Hi, a rental firm wants massage robots for hotels, gyms and airport lounges, about 200 a year. We need the robot arm with its massage head. The stand, camera and control cabinet exist. The units run all day, get moved by van, and are wiped down after every client, so expect oil, knocks and careless handling. A bad joint must be replaceable in their workshop within a day.

The arm has to carry 14 kg at 820 mm from the shoulder, because heavier heads will follow on the same ISO 9409-1-50-7-M6 tool face. For massage it presses with up to 150 N, drags sideways with up to 50 N and strokes at up to 250 mm/s, and it must know how hard it is pressing. It should also notice a push anywhere along its length. The elbow must be able to swing away from a client's head while the pad stays put. If power fails, the arm stays where it is. The part that touches skin comes off without tools for washing. IP54, no loose cables along the arm, and under 40 kg with the head, so two people can lift it.

The stand has a round top plate, 320 mm across, with four M10 screws and two 6 mm pins on a 230 mm circle. The cabinet gives 48 V at 15 A, or 30 A for one second, plus a CAN bus and two stop channels, through one M23 plug. Build cost should stay under 20,000 euros. We machine and assemble in house, and have the usual suppliers for plastics, forgings, sheet metal, rubber, castings, printing, gears, extrusions, electronics and finishing.

**Design reasoning**

**What 14 kg asks of the shoulder**

The hardest pose is the arm stretched out level. At 820 mm the load alone gives 14 × 9.81 × 0.82 = 113 N m at the shoulder. I expect about 21 kg of arm outboard of it, centred near 0.43 m, which adds 88 N m: 201 N m in all. At the elbow, with the load out at the tool face, I get 14 × 9.81 × 0.526 = 72 N m plus about 27 N m of arm. The upper arm's roll axis sees the same 99 N m when the elbow is bent sideways.

Massage is gentler on the big joints but works the wrist. The pad's sole slants by about 15 degrees, so 150 N square to it has 39 N across the tool. With 50 N of drag that makes 89 N at 0.26 m from the wrist axis, or 23 N m.

Six axes would reach every pad position, but each pad position then fixes the elbow to a few places. The client's head may be in one of them. A seventh axis along the upper arm lets the elbow swing while the pad stays put. I space the axes 360 mm from stand to shoulder, 420 to the elbow, 400 to the wrist and 126 to the tool face.

**Seven joints from three sizes of drive**

Direct drive is out: the shoulder's 2.4 N m motor already weighs 0.65 kg, and 201 N m would take 84 of them. A strain wave gear gives 160 to 1 in one stage and leaves a hole through the middle for wires. At 70% efficiency that motor holds 2.4 × 160 × 0.7 = 269 N m; I rate the axis at 216 to stay within the gear. The next size down gives 1.25 × 160 × 0.7 = 140 N m, too little for the shoulder but enough for the elbow, rated at 108.

So A1 and A2 share a large drive, A3 to A5 a medium one, and A6 and A7 a small one. A5 turns at 130 degrees a second; at 160 to 1 its motor would need 3,467 rpm against the 2,700 it is wound for, so it gets 100 to 1. A6 lifts the payload: 14 × 9.81 × 0.126 = 17 N m before the load's own length counts. Its motor stack is 14 mm against A7's 8, which raises its rating from 21 to 35 N m.

Each drive is a complete cartridge, because a rental workshop can change a cartridge but can't set up a gear inside a casting. From the output inward come flange, torque sensor, crossed roller bearing, gear, motor, brake, encoders and board. The sensor has four spokes with eight strain gauges. Its rim is clamped between bearing and output flange, so bending goes round the spokes. Sensing torque in every joint lets the arm notice a push that has a lever about a joint before it; motor current alone would hide it behind gear friction.

The brake sits on the motor shaft, where it can be small: 3 N m × 160 = 480 N m at the shoulder against a 320 N m peak. The others hold 216 against 176, 135 against 110 and 48 against 40.

The large gear's cup is held by eight M5 screws on a 40 mm circle. At 10 kN each and plain friction of 0.15 they carry 8 × 10,000 × 0.15 × 0.02 = 240 N m, less than the peak. A diamond-coated shim with friction 0.5 lifts that to 800.

The output parts are 7075 and the motor housings 6061. All are turned, which suits 1,400 drives a year without special tooling. The shaft is 42CrMo4 with ground bearing seats.

**Links that cross over**

If the links simply lay side by side at the elbow, the forearm would run about 120 mm off the upper arm's axis, and 14 kg would load that roll axis with up to 16 N m even with the elbow straight. Instead links 1 to 4 bend in an S, so that two heads meet on the arm's centre plane and neighbouring axes cross.

That shape decides the process. Link 2 milled from solid would start as roughly 21 kg of aluminium. Dies for seven different castings would never pay at 200 a year. I sand cast the base and six links in A356, with link walls of 4 to 5 mm and thick ends where drives seat, have them heat-treated to T6, then machine only the ends, cover seams and screw faces.

Links 1, 3 and 5 have no opening over the drive below them, so no key reaches its screws from inside. A turned adapter goes on the drive first, and the link is screwed to it from outside: twelve M5 from below through the base at A1, eight M4 at 30 degrees at A3 and A5. Aluminium bands hide these joints.

Links 2, 4 and 5 have covers over the screws of their joints, and link 6 has one over its drives. Shoulder and elbow covers are moulded in PC-ABS. The forearm cover is too small to pay for a mould and the wrist cover wraps past its widest line, so both are sintered in PA12 and painted.

**What the pad feels**

Joint sensors also carry the arm's weight and bearing drag, so I don't trust them alone for pressure on a back. A bought 300 N force sensor sits right behind the pad. The pad's bracket bears on it alone, with 1 mm of air and soft foam to the tool body. The silicone pad stretches over a rim on the bracket and peels off by hand.

**Wires that twist**

The harness runs from board to board through the drives' steel tubes, 13 mm in bore and 8.6 mm at the wrist. It is gripped only at the boards and has a slack turn in links 1 to 5, so ±170 degrees of twist spreads over the link as well as the tube. The wrist gets thinner cores behind a 5 A fuse.

A2 at full rated torque and speed puts out 216 × 1.48 = 320 W, which at 70% gear efficiency takes 457 W at the motor's shaft, and the cabinet gives 48 × 15 = 720 W. A1 and A2 therefore can't both run flat out for long; the cabinet has to hold the sum.

Assembly starts with the drives. Those of A2 and A4 go into links 1 and 3 while the links' feet are open, then the arm is built outward from the base. Covers, floor plate and tool come last. A drive's board, encoder rings and brake come off from behind.

**What holds and what is thin**

- 14 kg at 820 mm: to be tested. A2 holds 201 of its rated 216 N m on estimated masses. With the load out at the tool face it is 218, just over, so the controller has to limit the reach with 14 kg. The slim output bearings have an estimated static safety of 2.3 at peak; the outline has no room for larger ones. I estimate 24 MPa in the forearm's neck with 14 kg at the tool face, and 62 with a 200 N knock across the pad; the cast alloy yields near 83. A knock on a 14 kg head could reach 86, so the castings are heat-treated to T6, which yields near 165.
- 150 N press and 50 N drag: the press is within the force sensor's range; its side load is to be tested. A6 needs 23 N m, plus about 6 when the pad presses on its edge and 3 for the head's own weight: 32 of its 35, too close on estimates. The sum must be redone with the head weighed; over 35, the motor stack has to grow. Accuracy is to be tested.
- 250 mm/s: the slowest axis, at 75 degrees a second, gives this from 0.19 m outward. Near stretched and folded poses it is to be tested.
- Noticing a push: missed on the fixed base, on link 1 for a push straight at A1's axis or along it, on link 2 for one in the plane of A1's and A2's axes, such as straight down on the shoulder, on links 2 and 3 for one aimed at the shoulder's centre, where A1 to A3 cross, and on link 4 for one aimed there through A4's axis, since none of these turns a joint. The arm's own motion can't cause such a push, so I ask the buyer: is a force-measuring plate under the foot worth its cost and height? Elsewhere to be tested, link by link.
- Elbow swing: A3 gives it, except with the arm fully stretched, where the elbow has nowhere to go. How far it swings within the axes' travel has to be worked out.
- Staying put without power: the brakes have the torque at every axis; how far the arm sags while they close is to be tested.
- Skin part off without tools: met; the pad is held only by its lip. The cuff behind it is smooth silicone and wipes clean, which costs a mould. A knitted one would soak up oil, and have to be pulled off and washed too.
- IP54: gaskets and sliding foam rings are in place; to be tested.
- No loose cables: met; all run inside.
- Under 40 kg: met, 33.5 kg.
- All-day use, van rides and oil: not shown. I still have to work out gear, bearing and harness life and motor heat for a day's massage, and road shock on the parked arm. The PC-ABS covers need a soak in the oil and cleaner used, which can crack them.
- Tool face: met, with seven M6 and a 6 mm pin hole on 50 mm, a 63 mm spigot and a 31.5 mm bore.
- Stand: met. Four M10 threads and two 6 mm pin holes lie on a 230 mm circle. The foot is 258 mm across, and the socket reaches 139 mm from the axis on a plate of 160.
- Cabinet supply and plug: one M23 socket carries it all, with the shared power limit above. The arm also counts on the cabinet to hold that limit, burn off braking energy, open the stop channels 0.3 s after the button, lower one of them to 24 V and feed a rescue from a battery; can it, I ask the buyer.
- Joint change in a day: to be timed. A2 and A4 are the slow ones, since link 1 or 3 must come off its foot to free the harness. For A1 and A2 the arm must also come off its stand, since link 1's screws are driven from below.
- 20,000 euros: not costed; the parts must be priced before release. Shared drives, sand castings and only two moulded covers serve it.

Fixed ends of travel are missed: the controller alone limits it. That saves room, but a runaway roll axis would wind up its harness. Each axis needs a fixed stop just past its travel, able to halt the arm with its 14 kg at full speed and peak torque; this may cost a few degrees. I still have to work out where a stop fits among the screw heads round each drive, and how far it must give, since a hard one could overload the gear with the motor's own spin.

Still missing from the model that follows:

- Stops: no release without them.

design.py (build123d, millimetres) builds the pieces and their assembly, and ends with product, the parts list, where each made piece names the folder of its shop programs. Its other words: bodies: what moves as one, the first standing still; joins: how the copies of a body hold; joints: a tree, each at 0 in the pose drawn; couples: gears, screws, belts and cables; cables: drawn only; order: each copy with the way it comes from, and how far; show: about six seconds of the product at work; stands: false if it is held, hung or bolted down; mounted: what a wall, door or bench holds; yearly: how many are made in a year; spec: the ratings, loads, sizes and flows of such a product; drives: what moves each axis; tools: tool points with their payload; unit: two parts of one bought reducer or screw. Part 1 of 4:

FILE: design.py
"""Seven-axis torque-sensing arm, 14 kg at 820 mm, with a massage pad."""

import functools
import math
from collections import namedtuple
from types import SimpleNamespace

from build123d import *


# ---------------------------------------------------------------- axes
AXES = range(1, 8)
RISE = dict(zip(AXES, (157.5, 202.5, 204.5, 215.5, 184.5, 215.5, 81)))  # from each link's origin to the next, arm upright
POSE = dict(zip(AXES, (0, -86, 90, -84, -63, -58, -34)))
TRAVEL = dict(zip(AXES, (170, 120, 170, 120, 170, 120, 175)))  # each way from upright
SPEED = dict(zip(AXES, (85, 85, 100, 75, 130, 135, 135)))
RATED = dict(zip(AXES, (216, 216, 108, 108, 80, 35, 21)))  # within the gear's average torque, and within what the motor gives through it at 70%; A7 lifts no weight
PEAK = dict(zip(AXES, (320, 320, 176, 176, 110, 40, 40)))
RATIO = dict(zip(AXES, (160, 160, 160, 160, 100, 120, 120)))
FLANGE_FACE = 45  # from link 7's origin
GAP = 1  # between two links

# ---------------------------------------------------------------- fits and screws
# Every screw has a locking patch, which also seals its thread. Those of the drives are class 12.9.
SLIP, PILOT = 0.06, 0.1  # off the diameter of a pilot in a turned bore, and in a casting's
CENTRED = 0.01  # off a pilot that centres the gear; these seats are fine-turned and gauged, so that wave generator and cup each run within 0.01 of the circular spline's axis
PRESS, SHAFT_PRESS, FLOAT = 0.01, 0.01, 0.02  # a bearing's ground seats: M6 in a bore, k5 on a shaft; and the play of a ring that must slide
ROTOR_CLEARANCE = "C3"  # the rotor bearings' class of radial clearance, since both rings of the front one are pressed
PIN_FIT = 0.02  # a dowel's hole is so much under size where it is pressed in, and over size where it slides in
BOND = 0.06  # on the diameter of a glued seat
EDGE, LEAD_IN = 0.3, 0.5  # chamfers on turned pieces and on castings
RIM_BREAK, RIM_TIP = 0.4, 1  # the chamfer where a casting's machined face or recess meets its skin, and how far its cone goes under the edge
SPOT_FACE = 1  # wider than a thread that meets its face aslant
PITCH = {2: 0.4, 2.5: 0.45, 3: 0.5, 4: 0.7, 5: 0.8, 6: 1, 10: 1.5}
CLEAR = {2: 2.4, 2.5: 2.9, 3: 3.4, 4: 4.5, 5: 5.5, 6: 6.6}
HEAD = {2: 3.8, 2.5: 4.5, 3: 5.5, 4: 7, 5: 8.5, 6: 10}  # ISO 4762
KEY = {2: 1.5, 2.5: 2, 3: 2.5, 4: 3, 5: 4, 6: 5}
COUNTERBORE = {2: 4.2, 2.5: 5, 3: 6, 4: 7.5, 5: 9}
SUNK_HEAD, SUNK_BELOW = 2.24, 0.3  # ISO 10642: head to thread, and how far it lies under a round face

# ---------------------------------------------------------------- drive cartridges
# A cartridge's z points to its output; z = 0 is the circular spline's face on the cup's side.
# Gear sets are ordered with a hollow wave generator, and with the cup's boss ground as a pilot. Motors are wound for their axes' speeds.
# The grease is shut in by the output's lip seal, the potted windows of the torque sensor, the pressed tube with its own lip seal, the sealed front bearing and the O-ring round the motor.
# The faces under the clamp ring and between output hub and sensor, too narrow for an O-ring, are closed with anaerobic sealant.
ROLLER_W, ROLLER_H = 8, 8  # section of the slim crossed roller bearings
SHOULDER = 2.5  # against one ring of them
CLAMP_T, SEAL_W, SEAL_H = 2.5, 3, 4
CLAMP_GAP = 0.03  # each ring is pinched before its two clamping pieces meet; the screws then draw this gap shut
RING_SHIM = 0.2  # under each ring, picked from 0.1 to 0.4 in steps of 0.02 to give that pinch whatever the ring's width
SEAL_LIP, SEAL_RIM = 0.3, 0.15  # by which the lip seal presses on its shaft and in its bore
GAP_SEAL_T = 1.5  # foam, before the next link squeezes it
SHIM_T = 0.15  # diamond-coated shims, friction 0.5: under the gear housing, the cup's boss and the output flange
SPIGOT = 1.5
WASHER_T, SPRING_SEAT, BOARD_T = 1.5, 1, 1.6
TUBE_BEARING_W, TUBE_BEARING_SUNK = 4, 2
TUBE_PRESS, TUBE_STOP = 0.04, 1  # the tube is pressed into the sensor's hub up to a lip, so its length sets the output ring's level
TUBE_SPRING = (0.2, 1.2, 15)  # thickness, working height and newtons of the wave spring that keeps the tube bearing's inner ring from creeping: 18 mN m of grip against 5 of drag
# The motor goes into the finished gear last, turned by its flats. Four countersunk screws through the gear housing's skirt hold it; they are unevenly spaced, so it fits one way only.
MOTOR_TURNS, SKIRT_WALL, SEAL_LAND, MOTOR_SCREW_AT = (45, 135, 225, 330), 2.5, 1, (2.5, 4.4)  # the screws' axis from the skirt's step, and from its end
CORD_DEPTH, CORD_WIDTH = 0.77, 1.4  # an O-ring's groove, in cords: 23% of squeeze, 73% full
KEY_PIN, KEY_DEPTH, SHIELD_PIN_TURN, BRAKE_PIN_TURN = (2.5, 6), 1, 90, 120  # the dowels that clock stator, end shield and brake
KEY_PLAY = 0.1  # round those of end shield and brake, so that the pilots alone centre them
BRAKE_PILOT, BRAKE_PIN_DEPTH, DISC_HUB, PIN_ROOM = 1, 2, (0.5, 4.2), 0.6  # the disc's hub from and to, behind the end shield; room round a terminal pin in the hole that it passes
BRIDGE_PAD, BRIDGE_FROM, BRIDGE_SCREW_TURN, BRIDGE_ENGAGED = (1, 1.2), 23, 26, 4.5  # the heat bridge's gap pad, as fitted and as cut; its inner edge from the axis
# Encoder rings carry two fine tracks, of 32 and 31 pole pairs. Their fields die away within 2 mm, so neither head sees the other's ring.
OUTPUT_RING_D, MOTOR_RING, RING_T, RING_HUB, RING_ROOM = 29, (44, 30), 1, 1.5, 0.4
# Their hubs are centred on a plain seat and screwed up to a lip on a fine thread, with a locker that can be undone, so that they come off whole.
RING_PITCH, RING_THREAD, RING_LIP, SPANNER = 0.5, 2.3, 0.6, (1.5, 26.8)  # the spanner's pins, and their circle in the motor ring
READER_R, READER_T, AIR_GAP = {"output": 11.24, "motor": 18.37}, 0.9, 0.4  # a head lies between its ring's tracks, of which the outer one is the master
SPOKES, GAUGE = 4, (2.5, 0.2, 4)
SENSOR_GAP, POTTING_SKIN = 0.8, 0.5  # between the sensor's spokes and the output flange, and the potting over them
SENSOR_BOARD_T, SENSOR_BOARD_FLAT, SENSOR_LEAD_D, LEAD_LEVEL, LEAD_SWEEP, TOOL_LINE_D = 1, 0.6, 1.6, 3.6, -315, 1.2  # the lead's slack turn lies inside the output flange
THERMISTOR_PIN, THERMISTOR_SLEEVE = 1, 1.6
BRAKE_PIN, BRAKE_PIN_PITCH, BRAKE_LUG = 1, 4, (7, 4)
PIN_SOCKET_WALL, PIN_SOCKET_LEN, PIN_SOCKET_AMPS = 0.5, 4, {2: 25, 1.5: 15, 1: 8}
SLOT_TURN = dict(earth=96, plus=32, minus=-32, bus=-96)  # where the cores lie in a tube, about the middle of their fan
LINER_WALL, LINER_LEN, LINER_PRESS = 0.5, 5, 0.04
CLIP_BORE, CLIP_T, CLIP_W, CLIP_OFF = 6.2, 0.8, 6, 7
GROMMET_T, GROMMET_RIM, GROMMET_GRIP, GROMMET_BARB = 1, 0.8, 0.25, (0.25, 0.8)


def drive_size(kin=None, **given):
    """One size of cartridge, with the diameters and levels that follow from its bought parts. kin: the size that it differs from only by its motor's length."""
    s = SimpleNamespace(**(vars(kin) if kin else {}) | given)
    s.kin, s.motor_name = kin or s, given.get("motor_name", s.name)
    s.roller_od, s.out_d, s.cup_room = s.roller_d + 2 * ROLLER_H, s.roller_d + 2 * SHOULDER, round(s.pitch_d) + 2
    s.out_pcd, s.sensor_hub = (s.cup_room + s.roller_d) / 2, s.boss_d + 4
    s.race = s.cup - ROLLER_W
    s.ledge, s.seat = s.race - SHOULDER - 1, s.race - SHOULDER - 3
    s.sensor_top = s.cup + s.sensor_t
    s.out = s.sensor_top + s.flange_t
    s.clamp_top = s.cup + CLAMP_T
    s.front = -s.spline_w
    s.heads = s.front - s.spline_screw[0] - EDGE
    s.groove = s.heads - SEAL_LAND - CORD_WIDTH * s.cord
    s.land = s.groove - SEAL_LAND
    s.skirt_d, s.skirt_end = s.land_d + 2 * SKIRT_WALL, s.land - sum(MOTOR_SCREW_AT)
    s.nose_end = s.front + 3
    s.wall = s.front - 2 - s.ball[2]
    s.stack_top = s.wall - 1 - s.winding
    s.stack_end = s.stack_top - s.stack
    s.back = s.stack_end - s.winding - 1
    s.rear_bearing = s.stack_end - 3 - s.ball[2]
    s.shield = s.rear_bearing - s.spring_h - SPRING_SEAT
    s.plate = s.shield - BRAKE_PILOT
    s.brake_end = s.shield - s.brake_len
    s.shaft_end = s.brake_end + 2.5
    s.steady = s.shaft_end + TUBE_BEARING_SUNK
    s.board = s.brake_end - s.board_gap
    s.magnets = s.board + READER_T + AIR_GAP
    s.tube_end, s.tube_top = s.magnets + RING_LIP, s.sensor_top - TUBE_STOP
    s.inner_land, s.outer_land = (round(s.ball[0] + f * (s.ball[1] - s.ball[0]), 1) for f in (0.28, 0.72))
    s.shield_pcd, s.wave_pcd = (s.stator_d + s.barrel_d) / 2, (s.ball[0] + s.shaft_bore) / 2
    return s


LARGE = drive_size(
    name="Large", axes=(1, 2), gear=32, spline_d=110, spline_w=14, spline_pcd=100, spline_screws=12, spline_screw=(5, 25), pitch_d=81.3,
    cup=24, boss_d=52, boss_bore=26, boss_t=7, boss_pcd=40, cup_screws=8, cup_screw=(5, 16), wave_web=4, wave_screw=(3, 10),
    roller_d=100, flange_d=137, body_d=117, mount_pcd=127, mount_screw=(5, 25), clamp_screw=(5, 10), seat_ring=16, gap_seal=146,
    sensor_t=8, spoke_w=10, spoke_hole=4, window_r=3, flange_t=10, out_screws=12, stack_screw=(4, 20), stack_sunk=5.5,
    link_screw=(5, 16), link_grip=8, web_hole=60, dowel=(5, 16), dowel_r=35,
    stator_d=85, stack=23, winding=5.5, gap_d=63, rotor_bore=51, rim=2.2, motor="2.4 N m, 2400 rpm, 16 A", barrel_d=98, stud=12,
    land_d=111, cord=1.5, motor_screw=(3, 8), sensor_board=(42, 16), bridge_w=48, bridge_screw=(2.5, 16),
    ball=(35, 47, 7), ball_name="6807", spring=(46.6, 39.2, 0.6), spring_turns=2, spring_h=2.2, spring_n=240, shaft_bore=19, tail_d=28, tail_flats=26, tube=(15, 13), tube_bearing=("6702", 21), core_d=2.6, slot_r=3.9, lead_turn=180,
    brake_d=72, brake_len=16, brake_bore=38, brake_pcd=66, brake_nm=3, brake_screw=(2.5, 20), board_screw=(2.5, 8), board_d=98, board_flat=(180, 45), board_gap=3, pin_r=38.5, pin=2, sleeve=3, phase_pitch=13,
    plugs={"power in": ("XT30", -2, 30), "power out": ("XT30", 0, -30), "bus in": ("GH lying", 9, 16), "bus out": ("GH", 26, 16), "sensor": ("SH", 13, 180)},
    grams=dict(spline=445, cup=178, wave=230, outer=85, inner=75, stator=460, rotor=191, brake=330, disc=30, ball=14, spring=4.6, ring=42, potting=33))
MEDIUM = drive_size(
    name="Medium", axes=(3, 4, 5), gear=25, spline_d=85, spline_w=10, spline_pcd=75, spline_screws=12, spline_screw=(4, 20), pitch_d=63.4,
    cup=22, boss_d=40, boss_bore=20, boss_t=4.5, boss_pcd=30, cup_screws=8, cup_screw=(4, 12), wave_web=4, wave_screw=(3, 10),
    roller_d=80, flange_d=112, body_d=93, mount_pcd=104, mount_screw=(4, 25), clamp_screw=(4, 10), seat_ring=15, gap_seal=123,
    sensor_t=7, spoke_w=8, spoke_hole=3, window_r=2.5, flange_t=9, out_screws=12, stack_screw=(3, 16), stack_sunk=6,
    link_screw=(4, 12), link_grip=6, web_hole=46, dowel=(4, 14), dowel_r=27.5,
    stator_d=70, stack=18, winding=5, gap_d=51, rotor_bore=40, rim=2, motor="1.25 N m, 2700 rpm, 9 A", barrel_d=82, stud=12,
    land_d=86, cord=1.5, motor_screw=(3, 8), sensor_board=(42, 16), bridge_w=41, bridge_screw=(2.5, 12),
    ball=(30, 42, 7), ball_name="6806", spring=(41.6, 35, 0.5), spring_turns=2, spring_h=2, spring_n=150, shaft_bore=17, tail_d=28, tail_flats=26, tube=(15, 13), tube_bearing=("6702", 21), core_d=2.6, slot_r=3.9, lead_turn=180,
    brake_d=58, brake_len=12, brake_bore=38, brake_pcd=52, brake_nm=1.35, brake_screw=(2.5, 16), board_screw=(2.5, 8), board_d=82, board_flat=(180, 37), board_gap=3, pin_r=31.2, pin=1.5, sleeve=2.5, phase_pitch=9.5,
    plugs={"power in": ("XT30", -5, 27.5), "power out": ("XT30", -5, -27.5), "bus in": ("GH lying", 8, 13.5), "bus out": ("GH", 22.5, 18), "sensor": ("SH", 11.5, 180), "wrist out": ("push-in", 31, -20)},
    grams=dict(spline=210, cup=84, wave=105, outer=65, inner=55, stator=271, rotor=112, brake=120, disc=20, ball=12, spring=3.2, ring=30, potting=18))
SMALL = drive_size(
    name="Small", axes=(7,), gear=17, spline_d=60, spline_w=6.5, spline_pcd=54, spline_screws=12, spline_screw=(3, 16), pitch_d=43.2,
    cup=21.5, boss_d=27.2, boss_bore=11, boss_t=3.5, boss_pcd=19, cup_screws=6, cup_screw=(3, 10), wave_web=3, wave_screw=(2, 8),
    roller_d=60, flange_d=88, body_d=72, mount_pcd=82, mount_screw=(2.5, 20), clamp_screw=(2.5, 8), seat_ring=8.5, gap_seal=95,
    sensor_t=6, spoke_w=5, spoke_hole=2, window_r=1.5, flange_t=6, out_screws=8, stack_screw=(2.5, 16), stack_sunk=3,
    link_screw=(3, 10), link_grip=4.7, web_hole=31.5, dowel=(3, 10), dowel_r=19,
    stator_d=50, stack=8, winding=4, gap_d=35, rotor_bore=26, rim=1.6, motor="0.25 N m, 3600 rpm, 2.5 A", barrel_d=59, stud=8,
    land_d=64, cord=1, motor_screw=(3, 6), sensor_board=(31, 11), bridge_w=None,
    ball=(20, 27, 4), ball_name="6704", spring=(26.6, 23, 0.4), spring_turns=1, spring_h=1.4, spring_n=40, shaft_bore=11, tail_d=19, tail_flats=17.6, tube=(10, 8.6), tube_bearing=("6700", 15), core_d=2, slot_r=2.5, lead_turn=108,
    brake_d=40, brake_len=10, brake_bore=26, brake_pcd=35, brake_nm=0.4, brake_screw=(2, 12), board_screw=(2, 6), board_d=60, board_flat=(270, 22.5), board_gap=4, pin_r=23.3, pin=1, sleeve=1.6, phase_pitch=9,
    plugs={"power in": ("push-in", 25.5, 90), "power out": ("push-in", 25.5, -22), "bus in": ("GH", 19.5, 52), "bus out": ("GH", 19, -62), "sensor": ("SH", 9.8, 140), "tool": ("SH", 25, 21)},
    grams=dict(spline=62, cup=30, wave=40, outer=48, inner=42, stator=83, rotor=32, brake=45, disc=7, ball=3, spring=0.4, ring=24, potting=7))
WRIST = drive_size(SMALL, motor_name="Wrist", axes=(6,), stack=14, motor="0.42 N m, 3600 rpm, 4.2 A", grams=SMALL.grams | dict(stator=128, rotor=48))  # A6 lifts the payload
SIZES = (LARGE, MEDIUM, SMALL, WRIST)
SIZE = {axis: s for s in SIZES for axis in s.axes}
ROLL_AXES = (1, 3, 5)  # their links are screwed to an adapter under a band
MOUNT_TURNS = [15 + 30 * k for k in range(12) if k % 3 != 1]
CLAMP_TURNS = [45 + 90 * k for k in range(4)]
BRAKE_TURNS = (60, 180, 300)
POST_TURN = {"clip": 45, "earth in": 135, "plain": 225, "earth out": 315}  # on the board
SLOT_MIDDLE = dict(out=0, into=72)  # of the fan of cores, on the board
# A size's plugs: the kind, then x and y of the mouth of one that lies and faces +x, or radius and angle of one that stands.
# pitch: of its poles. level: of its mouth over the board. enters, reach: how far the mated plug goes into the mouth and, with its solder cups and sleeves, stands out of it.
Plug = namedtuple("Plug", "lying pitch level enters reach")
PLUG = {"XT30": Plug(True, 5, 2.6, 6, 13), "GH lying": Plug(True, 0, 2.2, 0, 3.5), "GH": Plug(False, 0, 4.2, 0, 3.1), "SH": Plug(False, 0, 4.3, 0, 2), "push-in": Plug(False, 2.5, 10, 0, 0)}

# ---------------------------------------------------------------- links
# Each link's skin is a fan of sections. A row is one section: its throat point (y, z), its back point (y, z), its half width in x, and how full its back is (2: an ellipse).
SKIN = {
    1: ((-86, -30, 86, -30, 86, 2), (-86, -10, 86, -10, 86, 2), (-84, 12, 87, 12, 84, 2), (-73, 46, 91, 50, 77, 2), (-48, 76, 101, 92, 70, 2), (-18, 98, 114, 134, 67, 2), (-2, 114, 126, 176, 68, 2.05),
        (3, 123, 128, 218, 71, 2.15), (3.5, 126.5, 106, 255, 73, 2.15), (2.5, 128, 70, 273, 74, 2.05), (1, 128.5, 32, 276.5, 74, 2), (-1, 128.5, -1, 276.5, 74, 2), (-5, 128.5, -14, 276.5, 74, 2)),
    2: ((68, 222, -68, 222, 68, 2), (68, 204, -68, 204, 68, 2), (67, 178, -71, 176, 67, 2.05), (63, 148, -80, 142, 65.5, 2.3), (50, 119, -93, 106, 65.5, 2.5), (24, 99, -107, 68, 67, 2.5), (3, 87, -118, 28, 69, 2.4),
        (-3, 79.5, -120, -15, 72, 2.3), (-3.5, 76, -102, -55, 73, 2.2), (-2.5, 74.5, -68, -78, 74, 2.1), (-1, 74, -32, -78, 74, 2), (1, 74, 1, -74, 74, 2), (5, 74, 14, -74, 74, 2)),
    3: ((68, -8, -68, -8, 68, 2), (68, 15, -68, 15, 68, 2), (68, 38, -68, 38, 68, 2), (64, 64, -73, 63, 67.5, 2), (51, 86, -82, 91, 66, 2), (31, 104, -93, 122, 64.5, 2), (12, 120, -104, 154, 63.5, 2), (2, 134, -113, 188, 63.5, 2.05),
        (-2, 144, -114, 225, 64.5, 2.1), (-3, 149.5, -99, 259, 65, 2.15), (-2.5, 151.8, -70, 279, 65, 2.1), (-1, 152.5, -33, 282, 64, 2), (1, 152.5, 1, 278.5, 63, 2), (5, 152.5, 14, 278.5, 63, 2)),
    4: ((-68, 204, 68, 204, 68, 2), (-68, 184, 68, 184, 68, 2), (-67, 160, 71, 160, 67.5, 2), (-64, 131, 80, 130, 65, 2.1), (-51, 105, 92, 98, 62, 2.2), (-27, 85, 104, 64, 60.5, 2.2), (-4, 74, 112, 28, 60, 2.1),
        (3, 67.5, 107, -8, 60, 2), (3.5, 65, 85, -39, 61, 2), (2.5, 63.5, 56, -57, 62, 2), (1, 63, 28, -63, 63, 2), (-1, 63, -1, -63, 63, 2), (-5, 63, -14, -63, 63, 2)),
    5: ((-68, -8, 68, -8, 68, 2), (-68, 15, 68, 15, 68, 2), (-68, 38, 68, 38, 68, 2), (-60, 66, 70, 60, 66, 2), (-38, 93, 76, 82, 61, 2), (-2, 112, 84, 104, 55, 2.05), (36, 128, 92, 127, 50, 2.3), (60, 146, 97, 152, 47, 2.6),
        (69, 160, 98, 186, 47, 2.8), (70, 165, 98, 226, 48, 2.8), (69.5, 167, 93, 255, 48, 2.4), (68.5, 167.5, 80, 263.5, 48, 2.05), (67, 167.5, 67, 263.5, 48, 2), (63, 167.5, 58, 263.5, 48, 2)),
    6: ((52, 108, -52, 108, 52, 2), (52, 94, -52, 94, 52, 2), (52, 80, -52, 80, 52, 2), (52.5, 68, -58, 50, 56, 2), (54, 60, -66, 12, 61, 2), (55.5, 55, -67, -30, 64, 2), (57, 52, -52, -70, 64, 2),
        (58.5, 50.5, -20, -93, 63, 2), (60, 49.5, 12, -85, 60, 2), (62, 48.5, 38, -64, 54, 2), (64.5, 48, 56, -51, 49, 2), (68, 48, 68, -48, 48, 2), (74, 48, 76, -48, 48, 2))}
STATIONS, QUARTER = 33, 6  # sections of a loft, and spans of each quarter section
WALL = {1: 5, 2: 5, 3: 4.5, 4: 4.5, 5: 4.5, 6: 4}
CAST_R = 3  # where a wall meets an end block
NECK = {1: 148, 2: 148, 3: 126, 4: 126, 5: 96, 6: 96}  # where two heads meet
WRIST_PLANE, WRIST_RECESS, FLANGE_SPIGOT = 68, 13, 12.5  # A6's seam from the wrist centre; A6's and A7's seats
FOOT = {1: (166, 13.5), 3: (130, 32), 5: (130, 32)}  # the adapter's diameter and length under the band
# The screws that draw a link down on its adapter: number, size, grip, the circle on which they cross the joint, and their lean; the adapter's spigot; the link's block.
# At A1 they are driven from below, through holes in the base; at A3 and A5 aslant, from under the band
Roll = namedtuple("Roll", "count screw grip pcd lean spigot block")
ROLL = {1: Roll(12, (5, 20), 8, 150, 0, 120, 17)} | dict.fromkeys((3, 5), Roll(8, (4, 16), 7, 112, 30, 92, 13))
FOOT_DOWEL_TURN = 90
BAND_D, BAND_T, CONE_BAND = 136, 3, (184, 173)
BAND_SEAM = {1: 90, 3: 8, 5: 156}
BAND_SLIT, BAND_SCREW_OFF = 0.5, 6.5
BAND_SCREW, BAND_SCREW_AT = {1: (3, 12), 3: (3, 8), 5: (3, 8)}, {1: 8.5, 3: 16, 5: 16}

# Covers: tip and tail of the seam (y, z), and the screws (x, distance from the tip).
COVER = {2: ((-84, 133), (-42, -76), ((0, 17), (63, 121), (-63, 121))),
         4: ((81, 127), (39, -61), ((0, 17), (51, 90), (-51, 90), (0, 181))),
         5: ((87, 112), (87, 262), ((26, 42), (-26, 42), (28, 128), (-28, 128))),
         6: ((-53, 69.5), (52, -53.5), ((0, 11),))}
NECK_SOLID, NECK_R, NECK_PORT = 160, 5, (18, 133)  # the forearm's neck is closed under its cover, and solid from that height on; width and start of the harness's port
CROWN_SCREW_AT, CROWN_SCREW, CROWN_SEAT = 151.5, (3, 16), 7.5  # the wrist cover's second screw, along z
COVER_WALL, COVER_SCREW, COVER_SEAT, COVER_RECESS = 2.5, (3, 10), 4, 6.5
COVER_RIB, COVER_DRAFT, COVER_FILLET, MOULDED = 1.1, 0.5, 0.4, (2, 4)  # the other two covers are sintered
GATE_PAD = (10, 1.8, 0.1)  # a flat in the moulded covers' seam, on which the gate is cut off: width, height, and how far it stands out
RIM_LAND = {5: 0.8}  # the forearm cover's shallow dome ends in an upright edge of that height
BOSS_D, BOSS_DEPTH, LEDGE = 10, 11, (2, 4)
GASKET_T, GASKET_FREE, COLLAR_D = 1, 1.5, 6  # foam as fitted and as cut; a collar at each screw stops the cover there

# ---------------------------------------------------------------- base
BASE_FOOT_D, BASE_SHOULDER, BASE_BROW, BASE_DECK = 258, (236, 113), (217, 131), (188, 143)  # diameters and heights
BASE_WALL, BASE_RECESS, BASE_RECESS_D, BASE_RING = 6, 19, 160, (184, 13)
STAND_PCD, STAND_THREAD, STAND_BOSS, STAND_DOWEL = 230, (10, 18), (26, 30), (6, 8)
FLOOR_D, FLOOR_T, FLOOR_SUNK, FLOOR_PCD, FLOOR_SCREW = 208, 2, 4, 199, (3, 6)
PORT_AT, PORT_D, PORT_T, PORT_WALL, PORT_HOLE, PORT_PCD, PORT_SCREW = (0, 116, 62), 64, 3, 10, 40, 54, (3, 8)
GASKET_LAND, GASKET_ROOM = 4, 0.25  # width of the step for a ring gasket, and its room on each side
SOCKET_FLANGE, SOCKET_HOLES, SOCKET_D, SOCKET_BACK, SOCKET_SCREW = 26, 19.8, 20, 12, (2.5, 5)  # M23 flange socket

# ---------------------------------------------------------------- flange and tool, in link 7's frame
FLANGE_D, RING_H, FLANGE_END, RING_PCD, RING_SCREW = 104, 7, 41, 98, (2.5, 20)
RECESS_W, RECESS_FLOOR, RECESS_BACK, RECESS_R, RECESSES = 15, 22, 46.5, 3.5, 8
MARK_HOLE, MARK_AT = (2.5, 4), 27  # for the mastering gauge
ISO_PCD, ISO_SPIGOT, ISO_BORE, ISO_THREAD, ISO_DOWEL = 50, 63, (31.5, 6), 6, (6, 12)  # ISO 9409-1-50-7-M6: spigot h8, bore H7 and its free depth
TOOL_SOCKET, TOOL_PLUG = (16, 18, 1), (15, 14)  # the socket, flush with the bore's floor: body, collar and the collar's height; the plug's diameter and length
TOOL_FLOOR, TOOL_BORE, TOOL_SCREW, TOOL_CABLE_HOLE = 54, 62, (6, 16), 20
TOOL_SHOULDER, TOOL_NECK, TOOL_END = 57, (84, 84), 131
TOOL_RIM, LIGHTENING, LIGHTENING_PCD, LIGHTENING_HOLES = FLANGE_END + 0.5, (12, 26), 79, 16  # blind holes that take 130 g out of the tool's thick shoulder
CUFF_T, CUFF_FROM, CUFF_TO, CUFF_PRESS = 1.5, 43, 123, 0.05
CUFF_STRETCH = 1.1  # the cuff is drawn as fitted, and moulded with radii so much smaller than the tool's, which gives its grip
BRACKET, BRACKET_END = (86, 72), 146.5
GROOVE_FROM, GROOVE_TO, GROOVE_DEPTH, BARB_LEAD = 140.5, 145.4, 2, 0.7  # the pad's lip hangs clear of the groove's lower side
PAD_STRETCH, PAD_LIP = 2.6, 1  # the pad's pocket is moulded so much smaller than the barb, and its lip smaller again: 4% of stretch in the groove, 10% to come over the barb
# The pad's bracket bears on the force sensor alone (the foam ring under it is soft)
CELL_D, CELL_H, CELL_PCD, CELL_THREAD, CELL_PILOT, CELL_LEAD_D = 50, 20, 38, (4, 9), 1.5, 2.5
CELL_SCREW, BRACKET_SCREW, BRACKET_SCREW_SUNK = (4, 20), (4, 16), 4.5
CELL_SEAT_D, CELL_SEAT_FROM, SEAT_SCREW, SEAT_SCREW_AT, TOOL_SEAL = 66, 100, (4, 16), 106, (72, 67)  # the screws lie under the cuff
BLADE_T, BLADE_W, BLADE_R, BLADE_FROM, BLADE_APEX, BLADE_BACK, BLADE_LEAF, BLADE_ANGLE = 0.5, 36, 2, 12, -24, 0.8, 52, 15
BLADE_SCREW, BLADE_SCREW_AT, BLADE_WINDOW, BLADE_CORNER = (3, 8), (9, 5), 7, 12
BLADE_PRELOAD = 3  # degrees by which the vee stands more open before the pad goes on
PAD = ((-46, 141, 45, 141, 38.5, 2), (-50, 144, 50, 147, 41, 2), (-51.5, 147.5, 53, 156, 42.5, 2), (-50, 151.5, 53, 166, 42, 2), (-45, 154.8, 48, 174, 38.5, 2), (-36, 157.7, 38, 177.5, 31, 2))
PAD_ROOM, PALM = (72, 58), (26, 3)

# ---------------------------------------------------------------- frames
LINK = {0: Location()}
for axis in AXES:
    LINK[axis] = LINK[axis - 1] * Pos(0, 0, RISE[axis]) * (Rot(0, 0, POSE[axis]) if axis % 2 else Rot(0, POSE[axis], 0))

UP, DOWN, PLUS_Y, MINUS_Y = Rot(0, 0, 0), Rot(180, 0, 0), Rot(-90, 0, 0), Rot(90, 0, 0)
# The face that each cartridge seats on, with z toward its output, in the frame of the link that carries it; each is turned so that its plugs lie on the harness's side.
SEAT = {1: (0, Pos(0, 0, BASE_DECK[1] - BASE_RECESS) * Rot(0, 0, 90)), 2: (1, Pos(0, GAP / 2, RISE[2]) * MINUS_Y * Rot(0, 0, -90)), 3: (2, Pos(0, 0, RISE[3] - GAP / 2) * Rot(0, 0, -90)),
        4: (3, Pos(0, -GAP / 2, RISE[4]) * PLUS_Y * Rot(0, 0, 90)), 5: (4, Pos(0, 0, RISE[5] - GAP / 2) * Rot(0, 0, 90)),
        6: (6, Pos(0, WRIST_PLANE - GAP / 2 - WRIST_RECESS, 0) * PLUS_Y * Rot(0, 0, 180)), 7: (6, Pos(0, 0, RISE[7] - GAP + FLANGE_SPIGOT) * Rot(0, 0, -15))}
# The same face in the frame of the link on its output; under a band, x lies along its seam.
NOSE = {axis: (axis, Pos(0, 0, -RISE[axis]) * SEAT[axis][1] * Rot(0, 0, BAND_SEAM.get(axis, 0))) for axis in AXES} | {6: (5, Pos(0, 0, RISE[6]) * SEAT[6][1]), 7: (7, Pos(0, 0, FLANGE_SPIGOT - GAP))}
SUNK = {1: BASE_RECESS, 2: 0, 3: 0, 4: 0, 5: 0, 6: WRIST_RECESS, 7: -FLANGE_SPIGOT}  # of the seat under the link's end face


# ---------------------------------------------------------------- modelling helpers
Bore = namedtuple("Bore", "kind d depth places")  # each place lies at the hole's mouth, with z out of the metal
HANG = (Align.CENTER, Align.CENTER, Align.MAX)
STAND = (Align.CENTER, Align.CENTER, Align.MIN)


def evenly(count, start=0):
    return [start + 360 * k / count for k in range(count)]


def circle_of(pcd, turns, z, way=UP):
    return [Rot(0, 0, turn) * Pos(pcd / 2, 0, z) * way for turn in turns]


def round_about(d, turns, z):
    """Places on a cylinder, with z pointing out of it."""
    return circle_of(d, turns, z, Rot(0, 90, 0))


def within(frame, places):
    return [frame * place for place in places]


def lifted(places, by):
    return [place * Pos(0, 0, by) for place in places]


def tapped(d, engaged, places):
    """A blind thread, one and a half pitches deeper than its screw goes."""
    return Bore("tap", d, round(engaged + 1.5 * PITCH[d] + 0.3, 1), places)


def spot_face(d, lean, places):
    """A flat for a thread that leans off its face's normal, just deep enough to clean up all round."""
    return Bore("spot", d + SPOT_FACE, round((d + SPOT_FACE) / 2 * math.tan(math.radians(lean)) + 0.15, 1), places)


def tapped_aslant(d, engaged, lean, places):
    """The holes of a blind thread; if it leans, it starts on a spot face."""
    flat = spot_face(d, lean, places)
    return [flat, tapped(d, engaged - flat.depth, lifted(places, -flat.depth))] if lean else [tapped(d, engaged, places)]


def sunk_holes(d, grip, places):
    return [Bore("drill", CLEAR[d], grip, places), Bore("countersink", round(SUNK_HEAD * d + 2 * SUNK_BELOW, 2), 0, places)]


def notch(flank, depth, proud):
    """A V groove along y, as long as its flank is wide, with the cutter's cone at each end."""
    deep = depth + proud
    wide = deep / math.tan(math.asin(depth / flank))
    with BuildPart() as groove:
        with BuildSketch(Plane.XZ):
            Polygon((-wide, 0), (0, -deep), (wide, 0), align=None)
        extrude(amount=flank / 2, both=True)
        with GridLocations(0, flank, 1, 2):
            Cone(0, wide, deep, align=HANG)
    return groove.part


def drill(bores, proud=0):
    """Cuts holes in the part being built; proud reaches past a mouth that isn't flat."""
    for kind, d, depth, places in bores:
        with Locations(*lifted(places, proud)):
            if kind == "countersink":
                Cone(0.5, d / 2 + proud, d / 2 + proud - 0.5, align=HANG, mode=Mode.SUBTRACT)
            elif kind == "notch":
                add(notch(d, depth, proud), mode=Mode.SUBTRACT)
            else:
                Cylinder(d / 2, depth + proud, align=HANG, mode=Mode.SUBTRACT)
            if kind == "pin":
                Cylinder(d / 2 - 0.1, depth + proud + 0.6, align=HANG, mode=Mode.SUBTRACT)
            if kind == "tap":
                Cylinder((d - PITCH[d]) / 2, depth + proud + 2 * PITCH[d], align=HANG, mode=Mode.SUBTRACT)


def broken(points, size, outside=True):
    """A closed (r, z) outline with its outside (or inside) square corners chamfered; a very low step becomes all chamfer."""
    area = sum(a[0] * b[1] - b[0] * a[1] for a, b in zip(points, points[1:] + points[:1]))
    out = []
    for before, here, after in zip(points[-1:] + points, points, points[1:] + points[:1]):
        a, b = Vector(*before) - Vector(*here), Vector(*after) - Vector(*here)
        if here[0] > 0 and abs(a.normalized().dot(b.normalized())) < 0.3 and (b.cross(a).Z * area > 0) == outside:
            leg = min(a.length, b.length)
            cut = leg if leg < size + 0.45 else size
            out += [(here[0] + v.normalized().X * cut, here[1] + v.normalized().Y * cut) for v in (a, b)]
        else:
            out.append(here)
    return list(dict.fromkeys((round(r, 4), round(z, 4)) for r, z in out))


def steps(*corners):
    """An (r, z) outline of square steps from (diameter, z) pairs: each diameter runs from the z before it to its own."""
    return [point for (_, start), (d, end) in zip(corners[-1:] + corners, corners) for point in ((d / 2, start), (d / 2, end))]


def turn(points, mode=Mode.ADD):
    """Revolves an (r, z) outline about z in the part being built."""
    with BuildSketch(Plane.XZ) as outline:
        with BuildLine():
            Polyline(*points, close=True)
        make_face()
    revolve(outline.sketch, axis=Axis.Z, mode=mode)


def tube(od, bore, z0, z1, edge=0):
    points = steps((od, z1), (bore, z0))
    return broken(points, edge) if edge else points


@functools.cache
def skin_point(rows):
    """A function that gives the point of a skin at row u and an angle about the section, moved in by wall."""
    knots = list(range(len(rows)))
    throat = Edge.make_spline([Vector(r[4], r[0], r[1]) for r in rows], parameters=knots).geom_adaptor()
    back = Edge.make_spline([Vector(r[5], r[2], r[3]) for r in rows], parameters=knots).geom_adaptor()

    def outer(u, angle):
        a, b = Vector(throat.Value(u)), Vector(back.Value(u))
        c, s = math.cos(angle), math.sin(angle)
        r = (abs(c) ** b.X + abs(s) ** b.X) ** (-1 / b.X) if c < 0 else 1
        return Vector(a.X * r * s, (a.Y + b.Y + (a.Y - b.Y) * r * c) / 2, (a.Z + b.Z + (a.Z - b.Z) * r * c) / 2)

    def normal(u, angle):
        return (outer(u + 0.3, angle) - outer(u - 0.3, angle)).cross(outer(u, angle + 0.05) - outer(u, angle - 0.05)).normalized()

    hand = -math.copysign(1, normal(1, math.pi / 2).X)

    def point(u, angle, wall):
        square = (outer(u, angle + math.pi) - outer(u, angle)).normalized()
        return outer(u, angle) + wall * (square if u in (0, knots[-1]) else hand * normal(u, angle))

    return point


@functools.cache
def hull(rows, wall=0):
    """The body inside a skin, or with wall the room inside it."""
    point, count, wires = skin_point(rows), 4 * QUARTER, []
    for k in range(STATIONS):
        ring = [point((len(rows) - 1) * k / (STATIONS - 1), 2 * math.pi * j / count, wall) for j in range(count)] * 3
        slope = lambda j: (8 * (ring[j + 1] - ring[j - 1]) - ring[j + 2] + ring[j - 2]) / 12
        wires.append(Wire([Edge.make_spline(ring[j:j + QUARTER + 1], [slope(j), slope(j + QUARTER)], parameters=list(range(QUARTER + 1)), scale=False) for j in range(count, 2 * count, QUARTER)]))
    return Solid.make_loft(wires)


# ---------------------------------------------------------------- standard parts
def key_socket(across, top, depth):
    with BuildSketch(Plane.XY.offset(top)) as hexagon:
        RegularPolygon(across / 2, 6, major_radius=False)
    extrude(hexagon.sketch, amount=-depth, mode=Mode.SUBTRACT)


def shank(d, length):
    return [(0, -length), (0.38 * d, -length), (d / 2, 0.12 * d - length)]


@functools.cache
def make_cap_screw(d, length):
    with BuildPart() as screw:
        turn([*shank(d, length), (d / 2, 0), (HEAD[d] / 2, 0), (HEAD[d] / 2, 0.9 * d), (HEAD[d] / 2 - 0.1 * d, d), (0, d)])
        key_socket(KEY[d], d, 0.55 * d)
    return screw.part


@functools.cache
def make_sunk_screw(d, length):
    with BuildPart() as screw:
        turn([*shank(d, length), (d / 2, (1 - SUNK_HEAD) * d / 2), (SUNK_HEAD * d / 2, 0), (0, 0)])
        key_socket(round(1.25 * d) / 2, 0, 0.44 * d)
    return screw.part


@functools.cache
def make_button_screw(d, length):
    with BuildPart() as screw:
        turn([*shank(d, length), (d / 2, 0), (0.95 * d, 0), (0.95 * d, 0.08 * d), (0.82 * d, 0.27 * d), (0.62 * d, 0.45 * d), (0.42 * d, 0.55 * d), (0, 0.55 * d)])
        key_socket(round(1.25 * d) / 2, 0.55 * d, 0.35 * d)
    return screw.part


def make_dowel(d, length):
    with BuildPart() as pin:
        turn(broken(steps((d, length), (0, 0)), 0.1 * d))
    return pin.part


def make_ball_ring(bore, od, width, outer):
    """One ring of a sealed ball bearing; the balls are drawn as a ridge on the inner one, the seals with the outer one"""
    split, land, ball = (bore + 0.3 * (od - bore)) / 2, (bore + 0.7 * (od - bore)) / 2, (od - bore) / 8
    r = split + 0.05 * outer
    track = [(r, width / 2 + ball), (r + ball, width / 2), (r, width / 2 - ball)]
    with BuildPart() as ring:
        if outer:
            turn([(od / 2 - EDGE, 0), (od / 2, EDGE), (od / 2, width - EDGE), (od / 2 - EDGE, width), (land, width), (land, width - EDGE), (r, width - EDGE), *track, (r, EDGE), (land, EDGE), (land, 0)])
        else:
            turn([(bore / 2 + EDGE, 0), (r, 0), *track[::-1], (r, width), (bore / 2 + EDGE, width), (bore / 2, width - EDGE), (bore / 2, EDGE)])
    return ring.part


def make_roller_ring(s, outer):
    """One ring of the crossed roller bearing; the rollers are drawn as a ridge on the inner one"""
    pitch, middle, roller = (s.roller_d + ROLLER_H) / 2, s.race + ROLLER_W / 2, 2.1
    face, split, way = (s.roller_od / 2, pitch + 0.25, -1) if outer else (s.roller_d / 2, pitch - 0.25, 1)
    track = split if outer else pitch + 0.2
    vee = [(track, middle + roller), (track + roller, middle), (track, middle - roller)]
    with BuildPart() as ring:
        turn([(split, s.race), (face + way * LEAD_IN, s.race), (face, s.race + LEAD_IN), (face, s.cup - LEAD_IN), (face + way * LEAD_IN, s.cup), (split, s.cup),
              *(vee if outer else [(split, middle + roller), *vee, (split, middle - roller)])])
    return ring.part


# ---------------------------------------------------------------- bought parts of a cartridge
def spline_places(s, z, way=UP):
    return circle_of(s.spline_pcd, evenly(s.spline_screws), z, way)


def cup_places(s, z, way=UP):
    return circle_of(s.boss_pcd, evenly(s.cup_screws), z, way)


def wave_places(s, z):
    return circle_of(s.wave_pcd, evenly(4), z)


def make_circular_spline(s):
    with BuildPart() as ring:
        turn(tube(s.spline_d, 1.002 * s.pitch_d, s.front, 0, LEAD_IN))  # the fine teeth are drawn as smooth faces
        drill([Bore("drill", CLEAR[s.spline_screw[0]], s.spline_w, spline_places(s, 0))])
    return ring.part


def make_flexspline(s):
    r, t, floor = 0.4965 * s.pitch_d, 0.012 * s.pitch_d, s.cup - SPIGOT - 0.8
    with BuildPart() as cup:
        turn([(s.boss_bore / 2, s.cup), (s.boss_d / 2 - EDGE, s.cup), (s.boss_d / 2, s.cup - EDGE), (s.boss_d / 2, floor), (r - 2 * t, floor), (r - t / 2, floor - 1.5 * t), (r - t / 2, t), (r, 0), (r, s.front + 0.3),
              (r - 1.5 * t, s.front + 0.3), (r - 1.5 * t, floor - 2 * t), (r - 2.5 * t, floor - t), (s.boss_d / 2, floor - t), (s.boss_d / 2, s.cup - s.boss_t), (s.boss_bore / 2, s.cup - s.boss_t)])
        drill([Bore("drill", CLEAR[s.cup_screw[0]], s.boss_t, cup_places(s, s.cup))])
    return cup.part


def make_wave_generator(s):
    web, face, balls = s.nose_end + s.wave_web, -0.2, 0.82 * s.pitch_d
    with BuildPart() as plug:
        turn(steps((s.shaft_bore, web), (s.wave_pcd + 7, face), (balls - 3, face - 2), (balls + 3, face), (0.95 * s.pitch_d, s.front + 0.5), (s.inner_land, s.front - 2), (s.ball[0] + SHAFT_PRESS + CENTRED, s.nose_end)))
        drill([Bore("drill", CLEAR[s.wave_screw[0]], s.wave_web, wave_places(s, web))])
    return plug.part


def phase_pins(s):
    return [(-math.sqrt(s.pin_r**2 - y**2), y) for y in (s.phase_pitch, 0, -s.phase_pitch)]


def thermistor_pins(s):
    return [(-math.sqrt(s.pin_r**2 - y**2), y) for y in (s.phase_pitch / 2, -s.phase_pitch / 2)]


def pin_holes(s, depth, z, way=UP):
    """The way for the stator's five pins."""
    return [Bore("drill", sleeve + PIN_ROOM, depth, [Pos(x, y, z) * way for x, y in points]) for sleeve, points in ((s.sleeve, phase_pins(s)), (THERMISTOR_SLEEVE, thermistor_pins(s)))]


def brake_pins(s):
    return [(s.pin_r, side * BRAKE_PIN_PITCH / 2) for side in (1, -1)]


def make_pin(s, d, sleeve, root):
    """A stiff terminal, sleeved as far as the brake's back, that plugs into a socket of the board."""
    tip = s.board - PIN_SOCKET_LEN
    with BuildPart() as pin:
        turn([(0, root), (sleeve / 2, root), (sleeve / 2, s.brake_end + d), (d / 2, s.brake_end), (d / 2, tip + d / 2), (d / 4, tip), (0, tip)])
    return pin.part


def make_stator(s):
    """A keyway along the stack clocks its pins: three for the phases, and two for the thermistor in the winding."""
    coil_od, coil_id = s.stator_d - 2 * s.rim, s.gap_d + 2.6
    with BuildPart() as stator:
        turn(broken(steps((s.stator_d, s.stack_top), (coil_od, s.stack_top + s.winding), (coil_id, s.stack_top), (s.gap_d, s.stack_end), (coil_id, s.stack_end - s.winding), (coil_od, s.stack_end)), EDGE))
        with Locations(*phase_pins(s)):
            add(make_pin(s, s.pin, s.sleeve, s.stack_end + 1))
        with Locations(*thermistor_pins(s)):
            add(make_pin(s, THERMISTOR_PIN, THERMISTOR_SLEEVE, s.stack_end + 1))
        with Locations((s.stator_d / 2 - KEY_DEPTH - 0.2, 0, s.stack_end)):
            Box(2 * KEY_DEPTH, KEY_PIN[0] + 2 * PIN_FIT, s.stack, align=(Align.MIN, Align.CENTER, Align.MIN), mode=Mode.SUBTRACT)
    return stator.part


def make_magnet_rotor(s):
    with BuildPart() as rotor:
        turn(tube(s.gap_d - 1.2, s.rotor_bore, s.stack_end - 2, s.stack_top + 2, EDGE))
    return rotor.part


def brake_places(s, sunk=0):
    return circle_of(s.brake_pcd, BRAKE_TURNS, s.brake_end + sunk, DOWN)


def make_brake(s):
    """Counter plate, armature and magnet body with its springs and coil, whose ends are two pins on a lug."""
    d = s.brake_screw[0]
    with BuildPart() as brake:
        turn(steps((s.brake_d - SLIP, s.shield), (s.brake_bore, s.shield - 1.5), (s.brake_pcd - 4, s.shield - 4), (s.brake_bore, s.brake_end)))
        with BuildSketch(Plane.XY.offset(s.brake_end)), Locations((s.pin_r - BRAKE_PIN, 0)):
            RectangleRounded(BRAKE_LUG[0] - BRAKE_PIN, BRAKE_LUG[0], BRAKE_PIN)
        extrude(amount=BRAKE_LUG[1])
        with Locations(*brake_pins(s)):
            add(make_pin(s, BRAKE_PIN, 2 * BRAKE_PIN, s.brake_end + 2 * BRAKE_PIN))
        drill([Bore("counterbore", COUNTERBORE[d], d, brake_places(s)), Bore("drill", CLEAR[d], s.brake_len, brake_places(s)),
               Bore("ream", KEY_PIN[0] + KEY_PLAY, BRAKE_PIN_DEPTH + 0.5, circle_of(s.brake_pcd, [BRAKE_PIN_TURN], s.shield))])
    return brake.part


def make_brake_disc(s):
    """Hub and disc are drawn as one; in the brake the disc floats on its hub"""
    with BuildPart() as disc:
        turn(steps((s.brake_bore - 2, s.shield - 1.6), (s.brake_pcd - 5, s.shield - 3.9), (s.brake_bore - 2, s.shield - DISC_HUB[1]), (0, s.shield - DISC_HUB[0])))
        with BuildSketch(Plane.XY.offset(s.shield)):
            Circle((s.tail_d + FLOAT) / 2)
            Rectangle(s.tail_flats + FLOAT, 2 * s.tail_d, mode=Mode.INTERSECT)
        extrude(amount=-s.brake_len, mode=Mode.SUBTRACT)
    return disc.part


def make_motor_magnet(s):
    """A hub that is screwed on the shaft's tail and shuts the brake's hub in, with a disc that reaches round the output's ring."""
    (od, bore), face = MOTOR_RING, s.magnets + RING_T + RING_ROOM
    with BuildPart() as ring:
        turn(steps((od, s.brake_end - RING_ROOM), (s.brake_bore - 2, s.shield - DISC_HUB[1] - FLOAT), (s.tail_d + FLOAT, s.shaft_end + RING_THREAD), (s.tail_d, s.shaft_end), (s.tube_bearing[1], face), (bore, s.magnets)))
        drill([Bore("drill", SPANNER[0], 2, circle_of(SPANNER[1], (90, 270), face, DOWN))])
    return ring.part


def make_output_magnet(s):
    """Its hub is screwed on the tube's end, and presses the wave spring against the tube's bearing; two notches take the spanner."""
    with BuildPart() as ring:
        turn(steps((OUTPUT_RING_D, s.magnets + RING_T), (s.tube[0] + 2 * RING_HUB, s.steady - TUBE_SPRING[1]), (s.tube[0], s.tube_end), (s.tube[1], s.magnets)))
        with Locations((0, 0, s.magnets)):
            Box(s.tube[0] + RING_HUB, SPANNER[0], RING_LIP - 0.1, align=STAND, mode=Mode.SUBTRACT)
    return ring.part


def make_wave_spring(od, bore, strip, high, turns=1):
    """Three waves, at their working height; nested turns are drawn as one"""
    thick = turns * strip
    wave = (high - thick) / 2
    rims = [Edge.make_spline([(Rot(0, 0, a) * Pos(d / 2, 0, wave + wave * math.cos(math.radians(3 * a)))).position for a in evenly(36)], periodic=True) for d in (bore, od)]
    with BuildPart() as spring:
        extrude(Face.make_surface_from_curves(*rims), amount=thick, dir=(0, 0, 1))
    return spring.part


def make_lip_seal(s):
    r, z, rim = s.out_d / 2, s.cup + SPIGOT, s.out_d / 2 + SEAL_H + SEAL_RIM
    with BuildPart() as seal:
        turn([(rim - EDGE, z), (rim, z + EDGE), (rim, z + SEAL_W), (r + 0.8, z + SEAL_W), (r - SEAL_LIP, z + 1.5), (r - SEAL_LIP, z + 0.7), (r + 0.8, z + 0.7), (r + 1.6, z + 2), (r + 2.8, z + 2), (r + 2.8, z)])
    return seal.part


def tube_spring(s):
    return s.tube[0] + 2 * RING_HUB, s.tube[0] + 0.2, TUBE_SPRING[0]


def tube_seal_d(s):
    return s.tube_bearing[1] - 1

def make_tube_seal(s):
    """It turns with the rotor shaft, and its lip faces the gear."""
    r, rim, lip = s.tube[0] / 2, (tube_seal_d(s) + SEAL_RIM) / 2, (s.tube[0] - SEAL_LIP) / 2
    with BuildPart() as seal:
        turn([(r + 0.4, 0), (rim, 0), (rim, SEAL_W - EDGE), (rim - EDGE, SEAL_W), (rim - 0.8, SEAL_W), (rim - 0.8, 0.8), (r + 0.9, 0.8), (r + 0.5, 2.4), (lip, 2.4), (lip, 1.8)])
    return seal.part


def o_ring_bore(s):
    return s.spline_d - 2 * s.cord


def make_o_ring(s):
    with BuildPart() as ring:
        Torus((o_ring_bore(s) + s.cord) / 2, s.cord / 2)
    return ring.part


def make_gap_pad(s):
    with BuildPart() as pad:
        extrude(bridge_outline(s), amount=BRIDGE_PAD[1], dir=(0, 0, -1))
        drill([*pin_holes(s, BRIDGE_PAD[1], 0), Bore("drill", COUNTERBORE[s.bridge_screw[0]], BRIDGE_PAD[1], bridge_places(s, 0))])
    return pad.part


def shim_sizes(s, name):
    """A friction shim's outside, bore, level, screw and the places of its holes."""
    return {"mount": (s.flange_d - 1, s.body_d + 1, s.seat, s.mount_screw[0], circle_of(s.mount_pcd, MOUNT_TURNS, 0)),
            "cup": (s.boss_d - 1, s.boss_bore, s.cup, s.cup_screw[0], cup_places(s, 0)),
            "flange": (s.out_d - 4.5, s.cup_room, s.sensor_top, s.stack_screw[0], stack_places(s, 0))}[name]


def make_shim(s, name):
    od, bore, level, screw, places = shim_sizes(s, name)
    with BuildPart() as shim:
        turn(tube(od, bore, level, level + SHIM_T))
        drill([Bore("drill", CLEAR[screw], SHIM_T, lifted(places, level + SHIM_T))])
    return shim.part


def ring_shim_sizes(s, ring):
    return (s.roller_od - 1, s.roller_od - 2 * SHOULDER) if ring == "outer" else (s.out_d, s.roller_d + 1)


def make_ring_shim(s, ring):
    with BuildPart() as shim:
        turn(tube(*ring_shim_sizes(s, ring), s.race - RING_SHIM, s.race))
    return shim.part


def make_grommet(s, core, slot_r):
    """Grips the cores in the board's hole. It is slit to each hole, and its holes are drawn as the cores stretch them"""
    r, (barb, tip) = s.tube[1] / 2 + GROMMET_GRIP, GROMMET_BARB
    rim = s.tube[1] / 2 + GROMMET_RIM
    with BuildPart() as grommet:
        turn([(SENSOR_LEAD_D / 2, GROMMET_T), (rim, GROMMET_T), (rim, 0), (r, 0), (r, -BOARD_T), (r + barb, -BOARD_T), (r - 2 * barb, -BOARD_T - tip), (SENSOR_LEAD_D / 2, -BOARD_T - tip)])
        drill([Bore("drill", core, GROMMET_T + BOARD_T + tip, circle_of(2 * slot_r, SLOT_TURN.values(), GROMMET_T))])
    return grommet.part


def make_liner(s):
    """Lines a tube's mouth; the cores turn and slide in it."""
    r, bore, flange = (s.tube[1] + LINER_PRESS) / 2, s.tube[1] / 2 - LINER_WALL, s.tube[0] / 2
    with BuildPart() as liner:
        turn([(r - EDGE, -LINER_LEN), (r, EDGE - LINER_LEN), (r, 0), (flange, 0), (flange, GROMMET_T), (bore + EDGE, GROMMET_T), (bore, GROMMET_T - EDGE), (bore, -LINER_LEN)])
    return liner.part


def make_clip():
    """A P-clip, about its screw's axis; the cores run along x."""
    outer = CLIP_BORE / 2 + CLIP_T
    with BuildPart() as clip:
        with BuildSketch(Plane.YZ):
            with Locations((-CLIP_OFF, 0)):
                Rectangle(CLIP_OFF + CLIP_W / 2, 2 * CLIP_T, align=Align.MIN)
            with Locations((-CLIP_OFF, outer)):
                Circle(outer)
                Circle(CLIP_BORE / 2, mode=Mode.SUBTRACT)
        extrude(amount=CLIP_W / 2, both=True)
        drill([Bore("drill", CLEAR[LARGE.board_screw[0]], 2 * CLIP_T, [Pos(0, 0, 2 * CLIP_T)])])
    return clip.part


def make_gap_seal(od, bore):
    with BuildPart() as seal:
        turn(tube(od, bore, 0, GAP_SEAL_T))
    return seal.part


def make_post(s):
    """A hexagon standoff. Its stud, toward -z, holds the end shield; its other end carries the board."""
    (d, screw), length = s.board_screw, s.plate - s.board
    with BuildPart() as post:
        with BuildSketch():
            RegularPolygon(d, 6, major_radius=False)
        extrude(amount=length)
        turn([*shank(d, s.stud), (d / 2, 0), (0, 0)])
        drill([Bore("thread", d, screw, [Pos(0, 0, length)])])
    return post.part


def make_pin_socket(d):
    r, outer = d / 2, d / 2 + PIN_SOCKET_WALL
    with BuildPart() as socket:
        turn([(r + EDGE, 0), (outer, 0), (outer, PIN_SOCKET_LEN), (r, PIN_SOCKET_LEN), (r, EDGE)])
    return socket.part


def make_gauge():
    with BuildPart() as gauge:
        Box(*GAUGE)
    return gauge.part


def make_potting(s):
    """Soft fluorosilicone fills the sensor's windows and covers its gauges and their wires. It is under a thousandth as stiff as the spokes."""
    with BuildPart() as potting:
        with BuildSketch(Plane.XY.offset(s.sensor_top)):
            add(sensor_windows(s))
            with PolarLocations(spoke_middle(s), SPOKES):
                Circle(s.spoke_hole / 2)
        extrude(amount=-s.sensor_t - SPIGOT)
        turn(tube(s.cup_room - 1, s.sensor_hub + 1, s.sensor_top, s.sensor_top + POTTING_SKIN))
        with Locations(*gauge_places(s)):
            Box(*GAUGE, mode=Mode.SUBTRACT)
    return potting.part


# ---------------------------------------------------------------- made parts of a cartridge
def motor_screw_places(s, d):
    return round_about(d, MOTOR_TURNS, s.land - MOTOR_SCREW_AT[0])


def gear_housing_outline(s):
    """The skirt's mouth is wider than the O-ring's seat, so that the ring passes the screws' holes untouched."""
    return broken(steps((s.skirt_d, s.front - 3), (s.body_d - PILOT, s.seat + SHIM_T), (s.flange_d, s.cup - 1), (s.roller_od, s.race - RING_SHIM), (s.roller_od - 2 * SHOULDER, s.ledge), (s.cup_room, 0),
                        (s.spline_d, s.land + EDGE), (s.land_d, s.skirt_end)), EDGE)


def gear_housing_holes(s):
    top = s.cup - 1
    return [Bore("thread", s.spline_screw[0], s.ledge, spline_places(s, s.ledge)), *sunk_holes(s.motor_screw[0], SKIRT_WALL + 0.5, motor_screw_places(s, s.skirt_d)),
            Bore("drill", CLEAR[s.mount_screw[0]], top - s.seat, circle_of(s.mount_pcd, MOUNT_TURNS, top)),
            tapped(s.clamp_screw[0], s.clamp_screw[1] - CLAMP_T - 1, circle_of(s.mount_pcd, CLAMP_TURNS, top))]


def make_gear_housing(s):
    with BuildPart() as housing:
        turn(gear_housing_outline(s))
        drill(gear_housing_holes(s), proud=0.5)
    return housing.part


def clamp_ring_outline(s):
    seal = s.cup + SPIGOT
    return broken(steps((s.flange_d, s.clamp_top), (s.roller_od, seal + SEAL_W), (s.out_d + 2 * SEAL_H, seal), (s.roller_od - 2 * SHOULDER, s.cup), (s.roller_od + SLIP, s.cup - 1 + CLAMP_GAP)), EDGE)


def clamp_ring_holes(s):
    return [Bore("drill", CLEAR[s.mount_screw[0]], CLAMP_T + 1 - CLAMP_GAP, circle_of(s.mount_pcd, sorted(MOUNT_TURNS + CLAMP_TURNS), s.cup - 1 + CLAMP_GAP, DOWN))]


def make_clamp_ring(s):
    with BuildPart() as ring:
        turn(clamp_ring_outline(s))
        drill(clamp_ring_holes(s))
    return ring.part


def stack_places(s, z):
    return circle_of(s.out_pcd, evenly(s.out_screws), z)


def link_turns(s):
    return evenly(s.out_screws, 180 / s.out_screws)


def output_hub_outline(s):
    return broken(steps((s.out_d, s.race - RING_SHIM), (s.roller_d, s.cup - SPIGOT - CLAMP_GAP), (s.cup_room, s.race - SHOULDER)), EDGE)


def output_hub_holes(s):
    return [Bore("thread", s.stack_screw[0], ROLLER_W + SHOULDER - SPIGOT - CLAMP_GAP, stack_places(s, s.cup - SPIGOT - CLAMP_GAP))]


def make_output_hub(s):
    with BuildPart() as hub:
        turn(output_hub_outline(s))
        drill(output_hub_holes(s))
    return hub.part


def sensor_outline(s):
    return broken(steps((s.roller_d - CENTRED, s.cup), (s.out_d, s.sensor_top - SPIGOT), (s.out_d - 4 - SLIP, s.sensor_top), (s.tube[1], s.tube_top), (s.tube[0] - FLOAT - TUBE_PRESS, s.cup + SHIM_T),
                        (s.boss_d + CENTRED, s.cup - SPIGOT)), EDGE)


def spoke_middle(s):
    return (s.sensor_hub + s.cup_room) / 4


def sensor_windows(s):
    with BuildSketch() as windows:
        Circle(s.cup_room / 2)
        Circle(s.sensor_hub / 2, mode=Mode.SUBTRACT)
        with PolarLocations(spoke_middle(s), SPOKES):
            Rectangle(s.cup_room / 2, s.spoke_w, mode=Mode.SUBTRACT)
        fillet(windows.vertices(), s.window_r)
    return windows.sketch


def sensor_holes(s):
    through = s.sensor_t + SPIGOT
    return [Bore("drill", CLEAR[s.stack_screw[0]], through, stack_places(s, s.sensor_top)), Bore("thread", s.cup_screw[0], s.sensor_t, cup_places(s, s.sensor_top)),
            Bore("drill", s.spoke_hole, through, circle_of(2 * spoke_middle(s), evenly(SPOKES), s.sensor_top))]  # round openings in the spokes


def make_torque_sensor(s):
    """Hub and rim joined by four spokes; a gauge is bonded to each flank at the hub, where the spoke bends most."""
    with BuildPart() as sensor:
        turn(sensor_outline(s))
        extrude(sensor_windows(s), amount=s.sensor_top, dir=(0, 0, 1), mode=Mode.SUBTRACT)
        drill(sensor_holes(s))
    return sensor.part


def output_flange_outline(s):
    return broken(steps((s.out_d - PILOT, s.out), (s.sensor_board[0] + 1, s.sensor_top + SENSOR_GAP), (s.cup_room, s.sensor_top + SHIM_T), (s.out_d - 4, s.sensor_top - 1.2)), EDGE)


def output_flange_holes(s):
    d, web = s.stack_screw[0], s.flange_t - SENSOR_GAP
    return [Bore("counterbore", COUNTERBORE[d], s.stack_sunk, stack_places(s, s.out)), Bore("drill", CLEAR[d], s.flange_t, stack_places(s, s.out)),
            Bore("thread", s.link_screw[0], s.flange_t, circle_of(s.out_pcd, link_turns(s), s.out)),
            Bore("ream", s.dowel[0] - PIN_FIT, web, [Pos(s.dowel_r, 0, s.out)])]


def make_output_flange(s):
    with BuildPart() as flange:
        turn(output_flange_outline(s))
        drill(output_flange_holes(s))
    return flange.part


def make_cup_washer(s):
    with BuildPart() as washer:
        with BuildSketch():
            Circle(s.boss_d / 2)
            Circle(s.boss_bore / 2, mode=Mode.SUBTRACT)
            with PolarLocations(s.boss_pcd / 2, s.cup_screws):
                Circle(CLEAR[s.cup_screw[0]] / 2, mode=Mode.SUBTRACT)
        extrude(amount=WASHER_T)
    return washer.part
